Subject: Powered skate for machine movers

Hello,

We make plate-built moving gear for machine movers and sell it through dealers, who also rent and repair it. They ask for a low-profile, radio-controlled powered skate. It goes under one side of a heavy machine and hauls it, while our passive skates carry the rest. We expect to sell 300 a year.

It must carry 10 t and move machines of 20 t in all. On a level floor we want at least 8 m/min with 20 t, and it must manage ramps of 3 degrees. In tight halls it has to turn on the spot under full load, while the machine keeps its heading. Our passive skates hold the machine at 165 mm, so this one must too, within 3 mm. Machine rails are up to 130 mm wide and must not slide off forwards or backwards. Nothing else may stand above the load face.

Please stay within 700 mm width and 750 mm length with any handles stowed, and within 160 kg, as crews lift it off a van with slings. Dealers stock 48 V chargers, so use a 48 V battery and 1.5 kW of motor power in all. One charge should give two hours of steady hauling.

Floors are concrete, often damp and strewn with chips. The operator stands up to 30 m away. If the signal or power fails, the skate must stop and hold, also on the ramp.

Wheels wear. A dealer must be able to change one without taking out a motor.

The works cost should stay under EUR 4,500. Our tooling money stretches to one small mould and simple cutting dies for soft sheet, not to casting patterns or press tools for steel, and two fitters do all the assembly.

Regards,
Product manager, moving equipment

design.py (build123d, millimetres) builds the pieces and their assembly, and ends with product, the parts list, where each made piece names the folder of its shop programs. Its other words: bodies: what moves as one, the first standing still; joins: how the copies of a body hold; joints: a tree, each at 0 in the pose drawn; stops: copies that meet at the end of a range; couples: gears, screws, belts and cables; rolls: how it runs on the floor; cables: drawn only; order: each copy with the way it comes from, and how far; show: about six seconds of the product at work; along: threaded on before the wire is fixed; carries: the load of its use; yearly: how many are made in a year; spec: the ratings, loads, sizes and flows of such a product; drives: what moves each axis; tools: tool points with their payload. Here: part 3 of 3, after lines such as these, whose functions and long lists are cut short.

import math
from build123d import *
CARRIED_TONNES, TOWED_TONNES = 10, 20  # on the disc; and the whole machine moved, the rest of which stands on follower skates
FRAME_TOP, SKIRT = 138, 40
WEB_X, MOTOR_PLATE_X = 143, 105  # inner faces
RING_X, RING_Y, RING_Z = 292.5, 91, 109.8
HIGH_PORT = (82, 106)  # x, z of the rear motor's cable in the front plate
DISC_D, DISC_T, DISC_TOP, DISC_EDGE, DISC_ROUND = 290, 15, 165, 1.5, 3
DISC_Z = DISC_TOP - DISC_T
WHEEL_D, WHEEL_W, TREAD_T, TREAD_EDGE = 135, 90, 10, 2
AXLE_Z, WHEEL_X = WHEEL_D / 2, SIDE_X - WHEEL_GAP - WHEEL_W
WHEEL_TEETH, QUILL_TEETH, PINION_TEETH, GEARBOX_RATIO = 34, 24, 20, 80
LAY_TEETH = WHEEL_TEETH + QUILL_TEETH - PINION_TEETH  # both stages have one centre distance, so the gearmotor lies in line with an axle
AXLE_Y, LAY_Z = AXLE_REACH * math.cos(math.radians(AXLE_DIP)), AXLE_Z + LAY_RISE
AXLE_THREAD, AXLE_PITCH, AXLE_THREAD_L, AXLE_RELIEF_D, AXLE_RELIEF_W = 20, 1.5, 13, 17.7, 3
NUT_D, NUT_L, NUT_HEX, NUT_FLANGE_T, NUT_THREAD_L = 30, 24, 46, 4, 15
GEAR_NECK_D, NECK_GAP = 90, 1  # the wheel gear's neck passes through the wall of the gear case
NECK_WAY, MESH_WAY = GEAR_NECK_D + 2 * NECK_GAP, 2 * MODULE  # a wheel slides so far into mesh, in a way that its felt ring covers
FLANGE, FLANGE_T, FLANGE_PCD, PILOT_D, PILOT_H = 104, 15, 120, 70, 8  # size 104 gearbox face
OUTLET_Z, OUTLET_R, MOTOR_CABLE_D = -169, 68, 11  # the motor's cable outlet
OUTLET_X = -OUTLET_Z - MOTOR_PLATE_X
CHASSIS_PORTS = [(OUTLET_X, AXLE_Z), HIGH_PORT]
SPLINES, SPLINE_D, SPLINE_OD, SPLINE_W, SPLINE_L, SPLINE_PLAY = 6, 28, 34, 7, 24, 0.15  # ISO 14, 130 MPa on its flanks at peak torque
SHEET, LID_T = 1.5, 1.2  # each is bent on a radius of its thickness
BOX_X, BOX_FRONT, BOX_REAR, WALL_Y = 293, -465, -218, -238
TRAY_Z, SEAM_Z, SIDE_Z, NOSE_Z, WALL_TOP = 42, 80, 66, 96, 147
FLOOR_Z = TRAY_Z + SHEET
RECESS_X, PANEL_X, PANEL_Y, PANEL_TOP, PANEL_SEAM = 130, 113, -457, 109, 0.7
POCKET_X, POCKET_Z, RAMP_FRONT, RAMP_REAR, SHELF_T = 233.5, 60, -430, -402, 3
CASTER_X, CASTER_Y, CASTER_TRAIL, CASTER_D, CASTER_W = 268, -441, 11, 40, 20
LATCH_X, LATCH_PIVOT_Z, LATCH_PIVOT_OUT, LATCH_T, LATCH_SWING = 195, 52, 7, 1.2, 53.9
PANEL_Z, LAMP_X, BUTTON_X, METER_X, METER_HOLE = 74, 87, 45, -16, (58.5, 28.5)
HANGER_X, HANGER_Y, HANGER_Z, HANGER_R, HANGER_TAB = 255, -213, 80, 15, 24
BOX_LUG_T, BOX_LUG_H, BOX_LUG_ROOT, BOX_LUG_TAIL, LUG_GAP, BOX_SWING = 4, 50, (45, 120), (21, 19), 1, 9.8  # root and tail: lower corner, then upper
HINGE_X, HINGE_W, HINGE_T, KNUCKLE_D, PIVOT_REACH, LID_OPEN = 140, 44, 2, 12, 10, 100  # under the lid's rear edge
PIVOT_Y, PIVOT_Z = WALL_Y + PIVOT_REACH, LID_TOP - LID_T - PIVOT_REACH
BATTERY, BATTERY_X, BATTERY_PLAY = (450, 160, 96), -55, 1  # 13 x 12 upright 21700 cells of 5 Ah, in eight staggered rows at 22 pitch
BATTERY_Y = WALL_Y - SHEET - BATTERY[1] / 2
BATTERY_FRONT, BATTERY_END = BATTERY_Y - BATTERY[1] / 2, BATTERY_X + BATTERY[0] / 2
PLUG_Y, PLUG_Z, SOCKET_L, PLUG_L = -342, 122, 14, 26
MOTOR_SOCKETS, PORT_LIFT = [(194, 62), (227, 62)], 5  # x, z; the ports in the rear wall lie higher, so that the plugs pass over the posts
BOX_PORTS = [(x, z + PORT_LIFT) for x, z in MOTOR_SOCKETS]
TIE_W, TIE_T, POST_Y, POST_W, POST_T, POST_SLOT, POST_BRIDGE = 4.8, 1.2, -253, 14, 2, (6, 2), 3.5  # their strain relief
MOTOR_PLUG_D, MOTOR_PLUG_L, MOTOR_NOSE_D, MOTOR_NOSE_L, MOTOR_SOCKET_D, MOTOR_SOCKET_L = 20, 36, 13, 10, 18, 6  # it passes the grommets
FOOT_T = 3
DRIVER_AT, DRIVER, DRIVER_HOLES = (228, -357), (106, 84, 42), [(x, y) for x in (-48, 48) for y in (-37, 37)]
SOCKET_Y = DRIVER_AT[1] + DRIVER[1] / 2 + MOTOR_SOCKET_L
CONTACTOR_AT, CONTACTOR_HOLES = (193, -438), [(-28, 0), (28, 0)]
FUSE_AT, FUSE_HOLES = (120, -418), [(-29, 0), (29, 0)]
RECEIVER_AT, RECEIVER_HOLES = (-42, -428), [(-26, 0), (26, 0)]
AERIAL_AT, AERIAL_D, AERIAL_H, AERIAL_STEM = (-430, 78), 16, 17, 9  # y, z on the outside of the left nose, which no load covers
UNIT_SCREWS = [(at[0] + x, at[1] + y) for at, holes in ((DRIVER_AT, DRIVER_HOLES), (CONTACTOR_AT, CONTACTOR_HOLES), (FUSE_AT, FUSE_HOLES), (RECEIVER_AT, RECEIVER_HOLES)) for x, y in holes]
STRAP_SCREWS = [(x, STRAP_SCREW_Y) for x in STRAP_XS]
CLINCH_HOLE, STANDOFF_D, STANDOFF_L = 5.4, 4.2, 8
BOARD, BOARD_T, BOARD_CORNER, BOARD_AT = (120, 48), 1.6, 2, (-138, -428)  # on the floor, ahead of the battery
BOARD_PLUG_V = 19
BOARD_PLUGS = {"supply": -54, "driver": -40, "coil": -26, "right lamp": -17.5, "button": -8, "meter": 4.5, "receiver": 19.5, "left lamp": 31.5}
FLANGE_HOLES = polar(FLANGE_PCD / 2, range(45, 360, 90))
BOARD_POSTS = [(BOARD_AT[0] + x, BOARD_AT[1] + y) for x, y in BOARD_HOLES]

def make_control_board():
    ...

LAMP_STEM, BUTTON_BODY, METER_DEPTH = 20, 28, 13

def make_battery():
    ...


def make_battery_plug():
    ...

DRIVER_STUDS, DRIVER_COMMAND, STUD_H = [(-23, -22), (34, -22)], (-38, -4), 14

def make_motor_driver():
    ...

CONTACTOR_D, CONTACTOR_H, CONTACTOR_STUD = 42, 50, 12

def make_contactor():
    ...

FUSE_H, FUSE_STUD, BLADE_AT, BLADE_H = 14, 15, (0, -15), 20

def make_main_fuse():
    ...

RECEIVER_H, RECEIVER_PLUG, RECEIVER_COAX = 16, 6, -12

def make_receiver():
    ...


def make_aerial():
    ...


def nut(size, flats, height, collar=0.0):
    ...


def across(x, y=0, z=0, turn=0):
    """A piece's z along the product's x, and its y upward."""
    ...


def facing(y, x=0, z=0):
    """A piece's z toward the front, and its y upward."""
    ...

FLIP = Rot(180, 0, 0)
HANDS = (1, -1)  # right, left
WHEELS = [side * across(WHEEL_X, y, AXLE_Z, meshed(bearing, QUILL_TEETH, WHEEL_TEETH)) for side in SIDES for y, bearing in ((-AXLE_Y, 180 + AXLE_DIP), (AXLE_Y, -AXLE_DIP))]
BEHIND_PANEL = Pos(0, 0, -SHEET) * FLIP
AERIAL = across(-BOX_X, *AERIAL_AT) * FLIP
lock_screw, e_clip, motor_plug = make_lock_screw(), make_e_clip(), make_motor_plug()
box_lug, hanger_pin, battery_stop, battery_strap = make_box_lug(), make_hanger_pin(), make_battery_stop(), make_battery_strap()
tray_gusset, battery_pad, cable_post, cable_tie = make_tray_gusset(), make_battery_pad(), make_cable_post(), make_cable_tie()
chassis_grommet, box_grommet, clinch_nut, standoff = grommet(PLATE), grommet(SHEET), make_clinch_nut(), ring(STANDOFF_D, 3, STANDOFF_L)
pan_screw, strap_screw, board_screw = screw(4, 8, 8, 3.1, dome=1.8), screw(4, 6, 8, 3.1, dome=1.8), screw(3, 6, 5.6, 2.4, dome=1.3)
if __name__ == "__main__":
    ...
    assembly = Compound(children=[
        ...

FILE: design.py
        Pos(BATTERY_X, BATTERY_Y, FLOOR_Z) * make_battery(),  # Battery-1
        Pos(BATTERY_END + SOCKET_L, PLUG_Y, PLUG_Z) * make_battery_plug(),  # Battery plug-1
        *[Pos(x, y, FLOOR_Z) * battery_strap for x, y in STRAP_SCREWS],  # Battery strap
        *[Pos(x, y, FLOOR_Z + SHEET) * strap_screw for x, y in STRAP_SCREWS],  # Strap screw
        Pos(*DRIVER_AT, FLOOR_Z) * make_motor_driver(),  # Motor driver-1
        *[facing(SOCKET_Y, x, z) * motor_plug for x, z in MOTOR_SOCKETS],  # Motor plug
        Pos(*CONTACTOR_AT, FLOOR_Z) * make_contactor(),  # Contactor-1
        Pos(*FUSE_AT, FLOOR_Z) * make_main_fuse(),  # Main fuse-1
        Pos(*RECEIVER_AT, FLOOR_Z) * make_receiver(),  # Receiver-1
        *[Pos(x, y, FLOOR_Z + FOOT_T) * pan_screw for x, y in UNIT_SCREWS],  # Unit screw
        *[Pos(x, y, TRAY_Z) * FLIP * clinch_nut for x, y in UNIT_SCREWS + STRAP_SCREWS],  # Clinch nut
        *[Pos(x, y, TRAY_Z) * standoff for x, y in BOARD_POSTS],  # Standoff
        Pos(*BOARD_AT, TRAY_Z + STANDOFF_L) * make_control_board(),  # Control board-1
        *[Pos(x, y, TRAY_Z + STANDOFF_L + BOARD_T) * board_screw for x, y in BOARD_POSTS],  # Board screw
        *[facing(WALL_Y, x, z) * box_grommet for x, z in BOX_PORTS],  # Box grommet
        *[across(x - POST_T / 2, POST_Y, FLOOR_Z) * cable_post for x, _ in MOTOR_SOCKETS],  # Cable post
        *[facing(POST_Y, x, z) * cable_tie for x, z in MOTOR_SOCKETS],  # Cable tie
        AERIAL * make_aerial(),  # Aerial-1
        AERIAL * BEHIND_PANEL * nut(6, 10, 3),  # Aerial nut-1
    ])

# ---- The product ----
def copies(name, *numbers):
    return [f"{name}-{n}" for n in numbers]


def every(name, count):
    return copies(name, *range(1, count + 1))


def share(name, n, each):
    """The copies that belong to the n-th wheel, side or latch, which has so many each."""
    return copies(name, *range(each * (n - 1) + 1, each * n + 1))


def made(name, material, finish, **more):
    return {name: {"folder": name.lower().replace(" ", "_"), "material": material, "finish": finish, **more}}


def bought(name, what, finish=None, **more):
    return {name: {"bought": what, **({"finish": finish} if finish else {}), **more}}


def thread(male, d, pitch, z0, z1, places=((0, 0),)):
    return [{"male": male, "d": d, "pitch": pitch, "from": [*at, z0], "to": [*at, z1]} for at in places]


def put(names, way=None, travel=40, **more):
    return {"put": [names] if isinstance(names, str) else names, **({"from": list(way), "travel": travel} if way else {}), **more}


def group(name, *steps):
    return {"group": name, "steps": list(steps)}


def hinge(name, on, at, axis, **more):
    return {"name": name, "type": "hinge", "on": on, "moves": name, "at": list(at), "axis": list(axis), **more}


def cable(d, finish, *corners):
    """A cable along straight runs with bends of three diameters' radius and a little more; behind the hanger it lies on the chassis."""
    points = [Vector(c) for c in corners]
    ways = [(b - a).normalized() for a, b in zip(points, points[1:])]
    stations = [(points[0], ways[0])]
    for corner, before, after in zip(points[1:], ways, ways[1:]):
        back = 3.15 * d * math.tan(math.radians(before.get_angle(after)) / 2)
        stations += [(corner - before * back, before), (corner + after * back, after)]
    stations.append((points[-1], ways[-1]))
    return {"d": d, "finish": finish, "through": [["frame" if p.Y > HANGER_Y else "box", [round(v, 2) for v in p], [round(v, 3) for v in w]] for p, w in stations]}


S460, S355, S235, DC01, GEAR_STEEL, SHAFT_STEEL = "structural steel S460", "structural steel S355", "mild steel S235", "steel DC01", "case-hardening steel 16MnCr5", "alloy steel 42CrMo4"
RED, YELLOW, BLACK, GREY = "#d8201c paint", "#f4cf3a paint", "#1d1b18 paint", "#cfcec6 paint"
GEARMOTOR = ("brushless traction motor 48 V 750 W, 3.6 N m to 2000 rpm, 10 N m peak, 5100 rpm top with its field weakened, with Hall sensors, thermistor, flat 2.5 N m spring brake"
             " and reinforced two-stage 80:1 planetary gearbox, 260 N m rated, 450 N m peak, size 104 steel flange, hollow splined output for torque only")
WHEEL_BEARING = "tapered roller bearing 32007 X 35x62x18, 54 kN static"
THRUST_BEARING, CENTRE_BEARING = "needle thrust bearing AXK 150190 with two AS 150190 washers", "needle thrust bearing AXK 6085 with two AS 6085 washers"
HINGE = "stainless torque hinge 1.5 N m with a stop at 100 degrees"
CASTER, LATCH = "swivel castor 40 x 20 with M8 stem, 30 kg", "stainless over-centre toggle latch with sprung bail and keeper"
LAMP, POWER_BUTTON, BATTERY_METER = "LED lamp 12 V 1.5 W, M10 stem", "emergency stop button 22 mm with short body, red 40 mm mushroom head and yellow collar, latching, twist to release, opening contact 60 V 3 A", "snap-in LCD battery meter 8 to 63 V"
PACK = "lithium battery pack 48 V 60 Ah with protection board (BMS), thermistor, charging socket, two carrying handles and keyed 120 A quick plug"
X, Y, Z = (1, 0, 0), (0, 1, 0), (0, 0, 1)
FRONT, BELOW = (0, -1, 0), (0, 0, -1)
SIDE_NAMES = ("right", "left")
SHELVES, TRAY_CHEEKS = ["Right caster shelf-1", "Left caster shelf-1"], ["Right tray cheek-1", "Left tray cheek-1"]
WHEEL_NAMES = ("right front wheel", "right rear wheel", "left rear wheel", "left front wheel")

pieces = {}
for entry in [
    *[made(name, S355 if name in ("King pin", "Cover ledge") else S460, RED) for name in ("Deck", "King pin", "Side plate", "Web", "Motor plate", "Strut", "Rib", "Cover ledge", "Front plate", "Rear plate", "Hanger lug")],
    made("Lifting ring", S235, RED), made("Ring loop", S235, RED), made("Side cover", DC01, YELLOW), made("Belly cover", DC01, RED),
    made("Gear pan", S235, RED), made("Gear guard", S235, RED), made("Felt ring", "felt", "grey felt"),
    made("Disc", S355, BLACK), made("Front cheek", S355, BLACK), made("Rear cheek", "steel C45", BLACK),
    made("Retainer", S355, BLACK), *[made(name, "phosphor bronze", "bronze") for name in ("Slide ring", "Thrust washer", "Quill washer")],
    made("Wheel core", "steel C45", "blackened steel"), made("Tread", "TPU", "#3a2f28 rubber"),
    *[made(name, GEAR_STEEL, "steel") for name in ("Wheel gear", "Quill", "Lay gear", "Motor pinion")],
    made("Axle", SHAFT_STEEL, "blackened steel", threads=thread(True, AXLE_THREAD, AXLE_PITCH, 0, AXLE_THREAD_L)), made("Lay pin", SHAFT_STEEL, "blackened steel"),
    made("Axle nut", SHAFT_STEEL, "blackened steel", threads=thread(False, AXLE_THREAD, AXLE_PITCH, 0, NUT_THREAD_L)),
    made("Cone spacer", S355, "blackened steel"), made("Long spacer", S355, "blackened steel"),
    *[made(name, DC01, GREY) for name in ("Tray", "Tray front", "Right tray cheek", "Left tray cheek", "Lid")],
    *[made(name, S235, GREY) for name in ("Right caster shelf", "Left caster shelf", "Box lug", "Battery stop", "Tray gusset", "Cable post")],
    made("Hanger pin", "steel C45", "zinc steel"), made("Battery strap", DC01, "zinc steel"),
    made("Battery pad", "foam", "black rubber"), made("Control board", "FR4", "green"),
    bought("Gearbox", GEARMOTOR, "dark grey paint", material="steel C45", grams=2300, threads=thread(False, 8, 1.25, 0, -FLANGE_T, FLANGE_HOLES)),
    bought("Gearbox shaft", GEARMOTOR, "steel", material=SHAFT_STEEL, grams=1500),
    bought("Motor stator", GEARMOTOR, "black paint", material="aluminium 6063-T6", grams=3000),
    bought("Motor rotor", GEARMOTOR, "steel", material="steel C45", grams=1300),
    bought("Motor brake", GEARMOTOR, "zinc steel", material=S235, grams=450),
    bought("Wheel bearing outer", WHEEL_BEARING, "steel", material="bearing steel 100Cr6", grams=80),
    bought("Wheel bearing inner", WHEEL_BEARING, "steel", material="bearing steel 100Cr6", grams=145),
    bought("Wheel seal", "radial shaft seal DIN 3760 42x62x7", "black rubber", material="rubber NBR", grams=22),
    bought("Pinion bearing", "drawn-cup needle bearing HK 3020 30x37x20, 39 kN static", "steel", material="bearing steel 100Cr6", grams=39),
    bought("Motor plug", "keyed hybrid motor plug 20 mm, 3 x 45 A (80 A peak) and 8 signal pins, moulded on the motor's cable", "black plastic", material="PA6-GF30 V0", grams=25),
    bought("Needle bearing", "sealed drawn-cup needle bearing HK 3024-2RS 30x37x24, greased for life", "steel", material="bearing steel 100Cr6", grams=47),
    bought("Thrust race", THRUST_BEARING, "steel", material="bearing steel 100Cr6", grams=84),
    bought("Thrust cage", THRUST_BEARING, "steel", material="bearing steel 100Cr6", grams=230),
    bought("Centre race", CENTRE_BEARING, "steel", material="bearing steel 100Cr6", grams=22),
    bought("Centre cage", CENTRE_BEARING, "steel", material="bearing steel 100Cr6", grams=33),
    bought("Retainer seal", "ORING 48x1.5", "black rubber"),
    bought("Pivot bush", "wrapped bronze bush ISO 3547 40x44x10", "bronze", material="phosphor bronze", grams=23),
    bought("Gear dowel", "slotted spring pin ISO 8752 8x30", "blackened steel", material="spring steel", grams=7),
    bought("Motor dowel", "hardened diamond locating pin with shoulder, head 8 g6 x 6, shank 6 p6 x 10", "steel", material="bearing steel 100Cr6", grams=4),
    bought("Caster stem", CASTER, "zinc steel", material=S235, grams=35, threads=thread(True, 8, 1.25, POCKET_Z + 1, POCKET_Z + 14)),
    bought("Caster fork", CASTER, "#55575a paint", material=S235, grams=45),
    bought("Caster hub", CASTER, "light grey plastic", material="PA6", grams=12),
    bought("Caster tyre", CASTER, "#3c3d34 rubber", material="TPU", grams=14),
    bought("Hinge base", HINGE, "stainless steel", material="stainless steel 304", grams=55),
    bought("Hinge leaf", HINGE, "stainless steel", material="stainless steel 304", grams=40),
    bought("Hinge stud", "STUD M4x10", GREY),
    bought("Latch base", LATCH, "stainless steel", material="stainless steel 304", grams=14),
    bought("Latch lever", LATCH, "stainless steel", material="stainless steel 304", grams=22),
    bought("Latch keeper", LATCH, "stainless steel", material="stainless steel 304", grams=5),
    bought("Lamp", LAMP, "black paint", material="aluminium 6061-T6", grams=12, threads=thread(True, 10, 1.5, -1, 1 - LAMP_STEM)),
    bought("Lamp lens", LAMP, "#e6e2b0 plastic", material="PC", grams=1),
    bought("Power button", POWER_BUTTON, "#f4cf3a plastic", material="PA6-GF30 V0", grams=30, threads=thread(True, 22, 1, 0, -16)),
    bought("Button cap", POWER_BUTTON, "red plastic", material="PC", grams=17),
    bought("Button nut", "panel nut M22x1", "zinc steel", material="brass C360", grams=4, threads=thread(False, 22, 1, 0, 3)),
    bought("Battery meter", BATTERY_METER, "black plastic", material="ABS", grams=19),
    bought("Meter glass", BATTERY_METER, "#2f3d36 plastic", material="PC", grams=2),
    bought("Battery", PACK, "#2456a6 paint", material=DC01, grams=16000),
    bought("Battery plug", PACK, "red plastic", material="PC", grams=60),
    bought("Motor driver", "dual-channel brushless motor driver 48 V, 80 A peak a channel, with field weakening, thermistor inputs, two brake outputs and a fused precharge pin", "aluminium", material="aluminium 6063-T6", grams=750),
    bought("Contactor", "DC contactor 48 V 100 A, coil 12 V 4 W", "black plastic", material="PBT-GF30 V0", grams=200),
    bought("Main fuse", "fuse block 58 V with an 80 A MIDI fuse and a 3 A blade fuse behind it", "black plastic", material="PA6-GF30 V0", grams=50),
    bought("Receiver", "radio receiver 2.4 GHz 5 V with fail-safe and stop channel", "dark grey plastic", material="ABS", grams=25),
    bought("Aerial", "low stub antenna 2.4 GHz, bulkhead mount", "black plastic", material="ABS", grams=8, threads=thread(True, 6, 0.75, 0, -AERIAL_STEM)),
    bought("Chassis grommet", "cable grommet for a 28 hole in 10 mm plate", "black rubber", material="rubber EPDM", grams=5),
    bought("Box grommet", "cable grommet for a 28 hole in 1.5 mm sheet", "black rubber", material="rubber EPDM", grams=3),
    bought("Cable tie", "cable tie 4.8 mm", "black plastic", material="PA6", grams=1, flexible=True),
    # The axles and all screws of drive and turntable go in with medium thread locker; the socket screws are class 12.9.
    *[bought(name, size, "blackened steel") for name, size in (
        ("Cheek screw", "ISO4762 M10x30"), ("Gear screw", "ISO4762 M6x25"), ("Lock screw", "ISO4026 M5x16"), ("Retainer screw", "ISO10642 M6x12"),
        ("Motor screw", "ISO10642 M8x25"))],
    *[bought(name, size) for name, size in (
        ("Cover screw", "ISO7045 M4x8"), ("Unit screw", "ISO7045 M4x8"), ("Strap screw", "ISO7045 M4x6"), ("Board screw", "ISO7045 M3x6"),
        ("Belly screw", "ISO7380 M5x12"), ("Gear pan screw", "ISO7380 M5x12"), ("Guard screw", "ISO7380 M5x12"),
        ("Hinge nut", "ISO10511 M4"), ("Hanger clip", "DIN6799 9"), ("Caster nut", "ISO7040 M8"), ("Lamp nut", "ISO4035 M10"), ("Aerial nut", "ISO4035 M6x0.75"),
        ("Side rivet", "RIVET 5x3"), ("Latch rivet", "RIVET 3x2.7"), ("Keeper rivet", "RIVET 3x2.4"), ("Clinch nut", "CLINCH M4"), ("Standoff", "STANDOFF M3x8"))],
]:
    pieces.update(entry)

bodies = {
    "frame": ["Deck-1"],
    "turntable": ["Disc-1", "Rear cheek-1", "Front cheek-1", *every("Cheek screw", 3), "Pivot bush-1", "Thrust race-2", "Centre race-2"],
    "box": ["Tray-1", "Tray front-1", *TRAY_CHEEKS, *SHELVES, "Power button-1", "Button cap-1", "Button nut-1", "Battery meter-1", "Meter glass-1",
            "Battery-1", "Battery plug-1", "Motor driver-1", "Contactor-1", "Main fuse-1", "Receiver-1", "Control board-1", "Aerial-1", "Aerial nut-1",
            *[copy for name in ("Side rivet", "Hanger pin", "Hanger clip", "Caster stem", "Caster nut", "Hinge base", "Latch base", "Lamp", "Lamp lens", "Lamp nut",
                                "Tray gusset", "Battery strap", "Strap screw", "Box grommet", "Cable post", "Cable tie", "Motor plug") for copy in every(name, 2)],
            *[copy for name in ("Box lug", "Latch rivet", "Battery pad", "Hinge stud", "Hinge nut") for copy in every(name, 4)],
            *every("Battery stop", 3), *every("Standoff", 5), *every("Board screw", 5), *every("Unit screw", 10), *every("Clinch nut", 12)],
    "lid": ["Lid-1", *every("Latch keeper", 2), *every("Keeper rivet", 4), *every("Hinge leaf", 2), *share("Hinge stud", 2, 4), *share("Hinge nut", 2, 4)],
}
joints = [
    hinge("turntable", "frame", (0, 0, DISC_Z), Z),
    # The box floats on its casters at the foot of any ramp that the pans clear. Into a dip it drops 4.7 degrees; the range ends at the level floor
    hinge("box", "frame", (0, HANGER_Y, HANGER_Z), (-1, 0, 0), range=[0, BOX_SWING]),
    # The lid's weight gives 2.2 N m at most and its two hinges hold 3, so it stays where it is let go.
    hinge("lid", "box", (0, PIVOT_Y, PIVOT_Z), (-1, 0, 0), range=[0, LID_OPEN], after={"right latch": 45, "left latch": 45}, holds_by=["Hinge leaf-1", "Hinge base-1"]),
]
stops = [
    {"joint": "box", "at": BOX_SWING, "between": ["Box lug-1", "Front plate-1"]},
    {"joint": "lid", "at": 0, "between": ["Lid-1", "Tray-1"]},
    {"joint": "lid", "at": LID_OPEN, "between": ["Hinge leaf-1", "Hinge base-1"]},
]
joins = [
    # MAG welds; the front cheek too
    *[["Deck-1", copy, "weld"] for copy in ("King pin-1", "Rib-1", "Front plate-1", "Rear plate-1", *every("Cover ledge", 2))],
    ["King pin-1", "Rib-1", "weld"], ["Front cheek-1", "Disc-1", "weld"], ["Pivot bush-1", "Disc-1", "press"],
    # TIG stitch welds on the box
    ["Tray front-1", "Tray-1", "weld"],
    *[[cheek, copy, "weld"] for cheek, shelf in zip(TRAY_CHEEKS, SHELVES) for copy in ("Tray-1", "Tray front-1", shelf)],
    *[[copy, "Tray-1", "weld"] for copy in SHELVES + every("Box lug", 4) + every("Battery stop", 3) + every("Tray gusset", 2) + every("Cable post", 2)],
    *[[copy, "Tray-1", "press"] for copy in every("Clinch nut", 12) + every("Standoff", 5) + share("Hinge stud", 1, 4)],
    *[[copy, "Lid-1", "press"] for copy in share("Hinge stud", 2, 4)],
    *[[copy, "Motor driver-1", "press"] for copy in every("Motor plug", 2)],
    ["Battery meter-1", "Tray front-1", "snap"],
    *[[copy, f"Battery strap-{n}", "glue"] for n in (1, 2) for copy in share("Battery pad", n, 2)],
    *[[f"Cable tie-{n}", f"Cable post-{n}", "tie"] for n in (1, 2)],
]
couples, drives, bay_steps, lay_steps, wheel_steps, motor_steps = [], [], [], [], [], []

for n, (name, s) in enumerate(zip(SIDE_NAMES, HANDS), 1):
    out, inward = (s, 0, 0), (-s, 0, 0)
    gearmotor = [f"{piece}-{n}" for piece in ("Gearbox", "Gearbox shaft", "Motor stator", "Motor rotor", "Motor brake")]
    bodies[f"{name} lay shaft"] = [f"Quill-{n}", f"Lay gear-{n}", f"Thrust washer-{n}", f"Quill washer-{n}", *share("Needle bearing", n, 2)]
    bodies[f"{name} pinion"] = [f"{piece}-{n}" for piece in ("Motor pinion", "Gearbox shaft", "Pinion bearing")]
    bodies[f"{name} rotor"] = [f"Motor rotor-{n}"]
    bodies[f"{name} latch"] = [f"Latch lever-{n}"]
    bodies[f"{name} caster"] = [f"Caster fork-{n}"]
    bodies[f"{name} caster wheel"] = [f"Caster hub-{n}", f"Caster tyre-{n}"]
    joints += [
        hinge(f"{name} lay shaft", "frame", (s * WEB_X, 0, LAY_Z), X),
        hinge(f"{name} pinion", "frame", (s * MOTOR_PLATE_X, s * AXLE_Y, AXLE_Z), X),
        hinge(f"{name} rotor", "frame", (0, s * AXLE_Y, AXLE_Z), X),
        hinge(f"{name} latch", "box", (s * LATCH_X, BOX_FRONT - LATCH_PIVOT_OUT, LATCH_PIVOT_Z), X, range=[0, LATCH_SWING], holds_by=[f"Latch lever-{n}", f"Latch base-{n}"]),
        hinge(f"{name} caster", "box", (s * CASTER_X, CASTER_Y, POCKET_Z - 6), Z),
        hinge(f"{name} caster wheel", f"{name} caster", (s * CASTER_X, CASTER_Y - CASTER_TRAIL, CASTER_D / 2), X),
    ]
    stops += [{"joint": f"{name} latch", "at": 0, "between": [f"Latch lever-{n}", f"Latch keeper-{n}"]},
              {"joint": f"{name} latch", "at": LATCH_SWING, "between": [f"Latch lever-{n}", TRAY_CHEEKS[n - 1]]}]
    joins += [[f"{plate}-{n}", copy, "weld"] for plate in ("Web", "Motor plate") for copy in ("Deck-1", "Front plate-1", "Rear plate-1")]
    joins += [[strut, f"{plate}-{n}", "weld"] for strut in share("Strut", n, 2) for plate in ("Web", "Motor plate")] + [["Rib-1", f"Motor plate-{n}", "weld"]]
    joins += [[f"Side plate-{n}", copy, "weld"] for copy in ("Front plate-1", "Rear plate-1", *share("Ring loop", n, 4))]
    joins += [[f"Hanger lug-{n}", "Front plate-1", "weld"], [f"Hanger clip-{n}", f"Hanger pin-{n}", "snap"]]
    joins += [[copy, f"Quill-{n}", "press"] for copy in share("Needle bearing", n, 2)]
    joins += [[f"Pinion bearing-{n}", f"Motor pinion-{n}", "press"], [f"Motor dowel-{n}", f"Motor plate-{n}", "press"]]
    joins += [[f"Thrust washer-{n}", f"Lay gear-{n}", "glue"], [f"Quill washer-{n}", f"Quill-{n}", "glue"]]

    first, second = 2 * n - 1, 2 * n
    couples += [
        {"follows": f"{name} lay shaft", "drive": WHEEL_NAMES[first - 1], "ratio": -WHEEL_TEETH / QUILL_TEETH, "between": [f"Quill-{n}", f"Wheel gear-{first}"]},
        {"follows": WHEEL_NAMES[second - 1], "drive": f"{name} lay shaft", "ratio": -QUILL_TEETH / WHEEL_TEETH, "between": [f"Wheel gear-{second}", f"Quill-{n}"]},
        {"follows": f"{name} pinion", "drive": f"{name} lay shaft", "ratio": -LAY_TEETH / PINION_TEETH, "between": [f"Motor pinion-{n}", f"Lay gear-{n}"]},
        {"follows": f"{name} rotor", "drive": f"{name} pinion", "ratio": GEARBOX_RATIO, "between": [f"Motor rotor-{n}", f"Gearbox shaft-{n}"], "unit": True},
    ]
    # For the two wheels of a side: 3.6 N m x 215.3 x 0.83 at 30 A, and 6.2 N m at the 52 A that the driver is set to. Both sides pull 19 kN, 33 at peak; 20 t roll with 3.9 kN.
    # Turning on the spot under 10 t takes 660 N m a side (31 A) at a friction of 0.5, and 1,020 (48 A) at 0.8; a half turn lasts 15 s at a third of top speed.
    # Rated torque and top speed don't come together: the torque lasts to 56 deg/s, and above that the motor's 750 W leave 250 N m at 142 deg/s.
    drives.append({"joint": WHEEL_NAMES[first - 1], "by": [f"Motor stator-{n}", f"Motor rotor-{n}"], "rated": 640, "peak": 1100, "speed": 142, "brake": True})

    bay_steps += [group(f"{name} gear bay", put(f"Motor plate-{n}"), put(share("Strut", n, 2), out), put(f"Web-{n}", out)), put(f"@{name} gear bay", BELOW, 130)]
    inner_needle, outer_needle = share("Needle bearing", n, 2)
    upper_screws, lower_screws = (share("Motor screw", 2 * n - k, 2) for k in (0, 1)[::s])
    motor_steps += [  # the pinion goes in through the pilot's bore; all four screws are driven through the web from the empty wheel bay
        put(f"Motor dowel-{n}", inward),
        group(f"{name} pinion", put(f"Motor pinion-{n}"), put(f"Pinion bearing-{n}", out), put(f"Axle nut-{second}", out)),
        put(f"@{name} pinion", path=[[-s * 50, 0, 0], [0, 0, -140]]),
        put(gearmotor, path=[[-s * SPLINE_L, 0, 0], [0, 0, -140]]),
        put(upper_screws, path=[[s * 80, 0, 0], [0, 0, -140]]), put(lower_screws, path=[[s * 26, 0, 0], [0, 0, -40]]),
    ]
    lay_steps += [
        group(f"{name} lay gear", put(f"Lay gear-{n}"), put(f"Thrust washer-{n}", inward)),
        group(f"{name} quill", put(f"Quill-{n}"), put(inner_needle, inward), put(outer_needle, out), put(f"Quill washer-{n}", out)),
        put(f"@{name} lay gear", path=[[0, -s * 8, 0], [0, 0, -140]]), put(f"@{name} quill", path=[[s * 60, 0, 0], [0, 0, -130]]),
        put(f"Gear guard-{n}", path=[[s * 30, 0, 0], [0, 0, 90]]), put(f"Axle nut-{first}", BELOW, 100),
        put(f"Lay pin-{n}", out, 210, aside={copy: [0, s * k, 0] for copy, k in zip(share("Lifting ring", n, 2), (-5, 5))}),
    ]

for n, (name, place) in enumerate(zip(WHEEL_NAMES, WHEELS), 1):
    s, ahead = math.copysign(1, place.position.X), math.copysign(1, place.position.Y)
    out, inward = (s, 0, 0), (-s, 0, 0)
    outers, inners, dowels = share("Wheel bearing outer", n, 2), share("Wheel bearing inner", n, 2), share("Gear dowel", n, 4)
    bodies[name] = [f"Wheel core-{n}", f"Tread-{n}", f"Wheel gear-{n}", f"Wheel seal-{n}", f"Felt ring-{n}", *outers, *share("Gear screw", n, 4), *dowels]
    bodies[f"ring {n}"] = [f"Lifting ring-{n}"]
    # The four rings lift the skate alone; the load is towed by the turntable.
    joints += [hinge(name, "frame", (s * (WHEEL_X + WHEEL_W / 2), ahead * AXLE_Y, AXLE_Z), X),
               hinge(f"ring {n}", "frame", (s * RING_X, ahead * RING_Y, RING_Z), (0, -s, 0), range=[0, 180], slack=True)]
    joins += [[f"Tread-{n}", f"Wheel core-{n}", "overmould"], [f"Wheel seal-{n}", f"Wheel core-{n}", "press"], [f"Felt ring-{n}", f"Wheel core-{n}", "glue"]]
    joins += [[copy, f"Wheel core-{n}", "press"] for copy in outers + dowels] + [[copy, f"Wheel gear-{n}", "press"] for copy in dowels]
    wheel_steps += [
        group(name, put(f"Wheel core-{n}"), put(f"Tread-{n}", in_place="poured"), put([outers[0], inners[0]], inward, 50), put(f"Cone spacer-{n}", out, 80),
              put([outers[1], inners[1]], out, 50), put(f"Wheel seal-{n}", out, 20), put([f"Long spacer-{n}", f"Felt ring-{n}"], inward), put(f"Wheel gear-{n}", inward),
              put(dowels, inward), put(share("Gear screw", n, 4), inward)),
        put(f"@{name}", path=[[0, ahead * (MESH_WAY + NECK_GAP / 2), 0], [0, 0, -140]]), put(f"Axle-{n}", out, 200, aside={f"Lifting ring-{n}": [-s * 0.5, 0, -0.4]}),
    ]


def both_sides(name, each=1, travel=40):
    return [put(share(name, n, each), (s, 0, 0), travel) for n, s in enumerate(HANDS, 1)]


order = [
    put("Deck-1"), put("King pin-1", Z), put("Rib-1", BELOW), *bay_steps, put(every("Cover ledge", 2), BELOW),
    put("Front plate-1", FRONT), put("Rear plate-1", Y), put(every("Hanger lug", 2), FRONT), *both_sides("Side plate"),
    *both_sides("Lifting ring", 2), *both_sides("Ring loop", 4, 60),
    put(every("Chassis grommet", 3), FRONT),
    *motor_steps, *lay_steps, *[put(share("Guard screw", n, 4), path=[[0, -s * 20, 0], [0, 0, 80]]) for n, s in enumerate(HANDS, 1)],
    *wheel_steps, put(every("Lock screw", 2), BELOW),
    put(every("Gear pan", 2), BELOW, 110), put(share("Gear pan screw", 1, 4), FRONT), put(share("Gear pan screw", 2, 4), Y),
    group("turntable", put("Disc-1"), put("Front cheek-1", Z), put("Pivot bush-1", Z), put("Rear cheek-1", Z), put(every("Cheek screw", 3), Z, 60)),
    group("retainer", put("Retainer-1"), put("Retainer seal-1", Z)),
    put([*every("Thrust race", 2), "Thrust cage-1"], Z), put([*every("Centre race", 2), "Centre cage-1"], Z), put("Slide ring-1", Z),
    put("@turntable", Z, 70), put("@retainer", Z), put("Retainer screw-1", Z),
    group("lid", put("Lid-1"), put(share("Hinge stud", 2, 4), Z), put(every("Latch keeper", 2), FRONT), put(every("Keeper rivet", 4), FRONT)),
    group("box", put("Tray-1"), put(every("Clinch nut", 12) + every("Standoff", 5), BELOW), put(share("Hinge stud", 1, 4), FRONT),
          put(every("Battery stop", 3) + every("Tray gusset", 2) + every("Cable post", 2), Z, 110),
          put(every("Box lug", 4), Y), put(SHELVES, Z, 60), put("Tray front-1", FRONT), put(TRAY_CHEEKS, FRONT), *both_sides("Side rivet"),
          *[put([f"Latch base-{n}", f"Latch lever-{n}"], FRONT) for n in (1, 2)], put(every("Latch rivet", 4), FRONT),
          *[put([f"Caster {part}-{n}" for part in ("stem", "fork", "hub", "tyre")], BELOW) for n in (1, 2)], put(every("Caster nut", 2), Z),
          put(every("Box grommet", 2), Y), put("Aerial-1", (-1, 0, 0)), put("Aerial nut-1", X),
          put("Control board-1", Z, 110), put(every("Board screw", 5), Z, 110),
          *[put([f"Lamp-{n}", f"Lamp lens-{n}"], FRONT) for n in (1, 2)], put(every("Lamp nut", 2), Y, 25),
          put(["Power button-1", "Button cap-1"], FRONT), put("Button nut-1", Y, 32), put(["Battery meter-1", "Meter glass-1"], FRONT),
          put(["Motor driver-1", "Contactor-1", "Main fuse-1", "Receiver-1"], Z, 110), put(every("Unit screw", 10), Z, 110),
          put(every("Motor plug", 2), path=[[0, MOTOR_NOSE_L + 2, 0], [0, 0, PORT_LIFT], [0, 100, 0]]), put(["Battery-1", "Battery plug-1"], Z, 110),
          *[group(f"strap {n}", put(f"Battery strap-{n}"), put(share("Battery pad", n, 2), BELOW)) for n in (1, 2)],
          *[put(f"@strap {n}", path=[[0, -6, 0], [0, 0, 110]]) for n in (1, 2)], put(every("Strap screw", 2), Z, 110),
          *[put([f"Hinge base-{n}", f"Hinge leaf-{n}"], Y) for n in (1, 2)], put(share("Hinge nut", 1, 4), Y),
          put("@lid", Z, 90), put(share("Hinge nut", 2, 4), BELOW, 110)),
    put("@box", FRONT, 60), *both_sides("Hanger pin", 1, 60), put(every("Hanger clip", 2), Y, 12),
    put(every("Cable tie", 2), in_place="tied"),
    put("Belly cover-1", BELOW), put(share("Belly screw", 1, 2), FRONT), put(share("Belly screw", 2, 2), Y),
    put(every("Side cover", 2), Z), put(every("Cover screw", 8), Z),
]

# Rails
#   48 V, 60 A (the driver limits it to 80 A): battery, quick plug, 80 A fuse, contactor, motor driver, and back; 10 mm2 leads.
#   48 V, 0.5 A: from behind the main fuse through the 3 A blade fuse to the control board, its 2 A fuse and the emergency stop; feeds the meter, the precharge and the step-down converter.
#   12 V, 0.7 A: the board's step-down converter; feeds the coils of contactor and precharge relay and both lamps, each switched by a MOSFET.
#   5 V, 0.1 A: the board's regulator; feeds its controller and the receiver.
# Loads
#   Each motor, 30 A rated and 52 A for 60 s: one channel of the driver, by one 11 mm cable of 3 x 4 mm2 and 8 signal cores, with a keyed plug.
#   Each motor's Hall sensors, thermistor and brake (48 V, 0.3 A): that channel's inputs and brake output, by the signal cores. The driver cuts back a hot or stalled motor.
#   On the board each lead has a plug that fits no other socket; only the two lamps' plugs are alike, and so is their wiring.
#   The driver takes two speed signals, an enable and the precharge from the board, and reports faults, by a 5 mm cable.
# Start: the board charges the driver through 100 ohm, and closes the contactor at 90% of the battery's voltage. A driver that is live before that shows a welded contact: no enable.
# Stop: the handset's stop button, a lost signal or the emergency stop drops the contactor; motors and brake coils go dead and the brakes close.
CABLE_END = SOCKET_Y + MOTOR_PLUG_L
BOARD_TOP, LANE_Y, PLUG_END = TRAY_Z + STANDOFF_L + BOARD_T, BOARD_AT[1] + BOARD_PLUG_V, BATTERY_END + SOCKET_L + PLUG_L
DRIVER_TOP, CONTACTOR_TOP, FUSE_TOP, RECEIVER_TOP = FLOOR_Z + DRIVER[2], FLOOR_Z + CONTACTOR_H, FLOOR_Z + FUSE_H + STUD_H, FLOOR_Z + RECEIVER_H + 4
PLUS_X, PLUS_Y, MINUS_X, MINUS_Y, COMMAND_X, COMMAND_Y = (DRIVER_AT[k] + at[k] for at in (*DRIVER_STUDS, DRIVER_COMMAND) for k in (0, 1))
LEAD_D, LEAD_STEP, LUG_Z = 3, 3.5, CONTACTOR_TOP + 9


def front_motor_cable():
    (port_x, _), (wall_x, wall_z), y = CHASSIS_PORTS[0], MOTOR_SOCKETS[0], HANGER_Y - 2
    return cable(MOTOR_CABLE_D, "orange rubber", (OUTLET_X, -AXLE_Y - OUTLET_R, AXLE_Z), (port_x, y, AXLE_Z), (wall_x, y, wall_z), (wall_x, CABLE_END, wall_z))

def rear_motor_cable():
    """Through the rib, between the two motors, over the front one's brake, and out beside it."""
    (x, port_z), (wall_x, wall_z), y, lane, high = HIGH_PORT, MOTOR_SOCKETS[1], HANGER_Y + 9, -27, FRAME_TOP - 12
    return cable(MOTOR_CABLE_D, "orange rubber", (-OUTLET_X, AXLE_Y - OUTLET_R, AXLE_Z), (-OUTLET_X, lane, AXLE_Z), (-16, lane, AXLE_Z + 10), (34, lane, high - 10), (x - 4.5, lane, high),
                 (x - 4.5, -110, high), (x - 4.5, -160, port_z), (x - 4.5, y, port_z), (wall_x, y, wall_z), (wall_x, CABLE_END, wall_z))


def from_board(plug, d, finish, z, x, *corners, shift=0.0):
    """A lead that rises from its plug on the board to the height z, and runs along the battery's front as far as x."""
    start = BOARD_AT[0] + BOARD_PLUGS[plug] + shift
    return cable(d, finish, (start, LANE_Y, BOARD_TOP), (start, LANE_Y, z), (x, LANE_Y, z), *corners)


def to_panel(plug, k, x, depth):
    """The k-th lead from below, which drops to the back of a panel part."""
    return from_board(plug, LEAD_D, "black rubber", PANEL_Z + k * LEAD_STEP, x - 36, (x - 14, LANE_Y, PANEL_Z), (x, LANE_Y, PANEL_Z), (x, PANEL_Y + depth, PANEL_Z))


FUSE_IN, FUSE_OUT, BLADE_Y = FUSE_AT[0] - FUSE_STUD, FUSE_AT[0] + FUSE_STUD, FUSE_AT[1] + BLADE_AT[1]
RECEIVER_X, COAX_X = RECEIVER_AT[0] + RECEIVER_PLUG, RECEIVER_AT[0] + RECEIVER_COAX
cables = [
    front_motor_cable(), rear_motor_cable(),
    cable(7, "red rubber", (PLUG_END, PLUG_Y - 8, PLUG_Z), (PLUG_END + 30, PLUG_Y - 8, PLUG_Z), (PLUG_END + 30, FUSE_AT[1], PLUG_Z), (FUSE_IN, FUSE_AT[1], PLUG_Z), (FUSE_IN, FUSE_AT[1], FUSE_TOP)),
    cable(7, "red rubber", (FUSE_OUT, FUSE_AT[1], FUSE_TOP), (FUSE_OUT, FUSE_AT[1], LUG_Z), (CONTACTOR_AT[0] - CONTACTOR_STUD - 3.6, CONTACTOR_AT[1] + 1.6, LUG_Z)),
    cable(7, "red rubber", (CONTACTOR_AT[0] + CONTACTOR_STUD, CONTACTOR_AT[1] + 4, LUG_Z), (PLUS_X, -414, LUG_Z), (PLUS_X, -394, DRIVER_TOP + 9), (PLUS_X, PLUS_Y - 4, DRIVER_TOP + 9)),
    cable(7, "black rubber", (PLUG_END, PLUG_Y + 8, PLUG_Z), (MINUS_X, PLUG_Y + 8, PLUG_Z), (MINUS_X, MINUS_Y, PLUG_Z), (MINUS_X, MINUS_Y, DRIVER_TOP + STUD_H)),
    from_board("left lamp", LEAD_D, "black rubber", PANEL_Z, -LAMP_X, (-LAMP_X, PANEL_Y + LAMP_STEM, PANEL_Z)),
    from_board("receiver", 3.5, "grey rubber", PANEL_Z + LEAD_STEP, RECEIVER_X - 14, (RECEIVER_X, RECEIVER_AT[1], PANEL_Z + LEAD_STEP), (RECEIVER_X, RECEIVER_AT[1], RECEIVER_TOP)),
    to_panel("meter", 2, METER_X, METER_DEPTH), to_panel("button", 3, BUTTON_X, BUTTON_BODY), to_panel("right lamp", 4, LAMP_X, LAMP_STEM),
    from_board("coil", LEAD_D, "blue rubber", PANEL_Z + 5 * LEAD_STEP, CONTACTOR_AT[0] - 39, (CONTACTOR_AT[0] - 0.4 * CONTACTOR_D, CONTACTOR_AT[1] + 0.3 * CONTACTOR_D, CONTACTOR_TOP - 10)),
    from_board("driver", 5, "grey rubber", 96, COMMAND_X, (COMMAND_X, COMMAND_Y - 16, DRIVER_TOP + 3), (COMMAND_X, COMMAND_Y - 4, DRIVER_TOP + 3)),
    from_board("supply", 2, "red rubber", 101, FUSE_AT[0], (FUSE_AT[0], BLADE_Y, 101), (FUSE_AT[0], BLADE_Y, FLOOR_Z + BLADE_H), shift=1.25),
    from_board("supply", 2, "black rubber", 110, MINUS_X, (MINUS_X, MINUS_Y - 4, DRIVER_TOP + 9), shift=-1.25),
    cable(2, "black rubber", (AERIAL_STEM - BOX_X, *AERIAL_AT), (-250, *AERIAL_AT), (COAX_X, RECEIVER_AT[1], 82), (COAX_X, RECEIVER_AT[1], RECEIVER_TOP)),
]

product = {
    "name": f"Radio-controlled machinery moving skate, carries {CARRIED_TONNES} t, tows {TOWED_TONNES} t",
    "yearly": 300,
    "pieces": pieces,
    "bodies": bodies,
    "joins": joins,
    "joints": joints,
    "stops": stops,
    "couples": couples,
    "drives": drives,
    "tools": [{"on": "Disc-1", "at": [0, 0, DISC_TOP], "payload_kg": 1000 * CARRIED_TONNES}],
    # The disc overhangs the axles, so the load's middle belongs within 30 mm of the king pin: peak pull moves its line 55 mm, and the axles stand at 87.
    "carries": [{"on": ["Disc-1"], "newtons": 9810 * CARRIED_TONNES}],
    "rolls": {"along": list(FRONT), "wheels": [*[[name, f"Tread-{n}"] for n, name in enumerate(WHEEL_NAMES, 1)],
                                               *[[f"{name} caster wheel", f"Caster tyre-{n}"] for n, name in enumerate(SIDE_NAMES, 1)]]},
    "cables": cables,
    "order": order,
    "show": [{"move": {"roll": 260}, "seconds": 2}, {"move": {"turntable": 190}, "seconds": 1.5}, {"move": {"roll": 0, "turntable": 90}, "seconds": 2},
             {"move": {"right latch": 45, "left latch": 45}, "seconds": 0.5}, {"move": {"lid": LID_OPEN}, "seconds": 1.2}],
    "spec": {"grams": 126000, "size": [620, 670, None], "volts": 48, "watts": 1500},
}
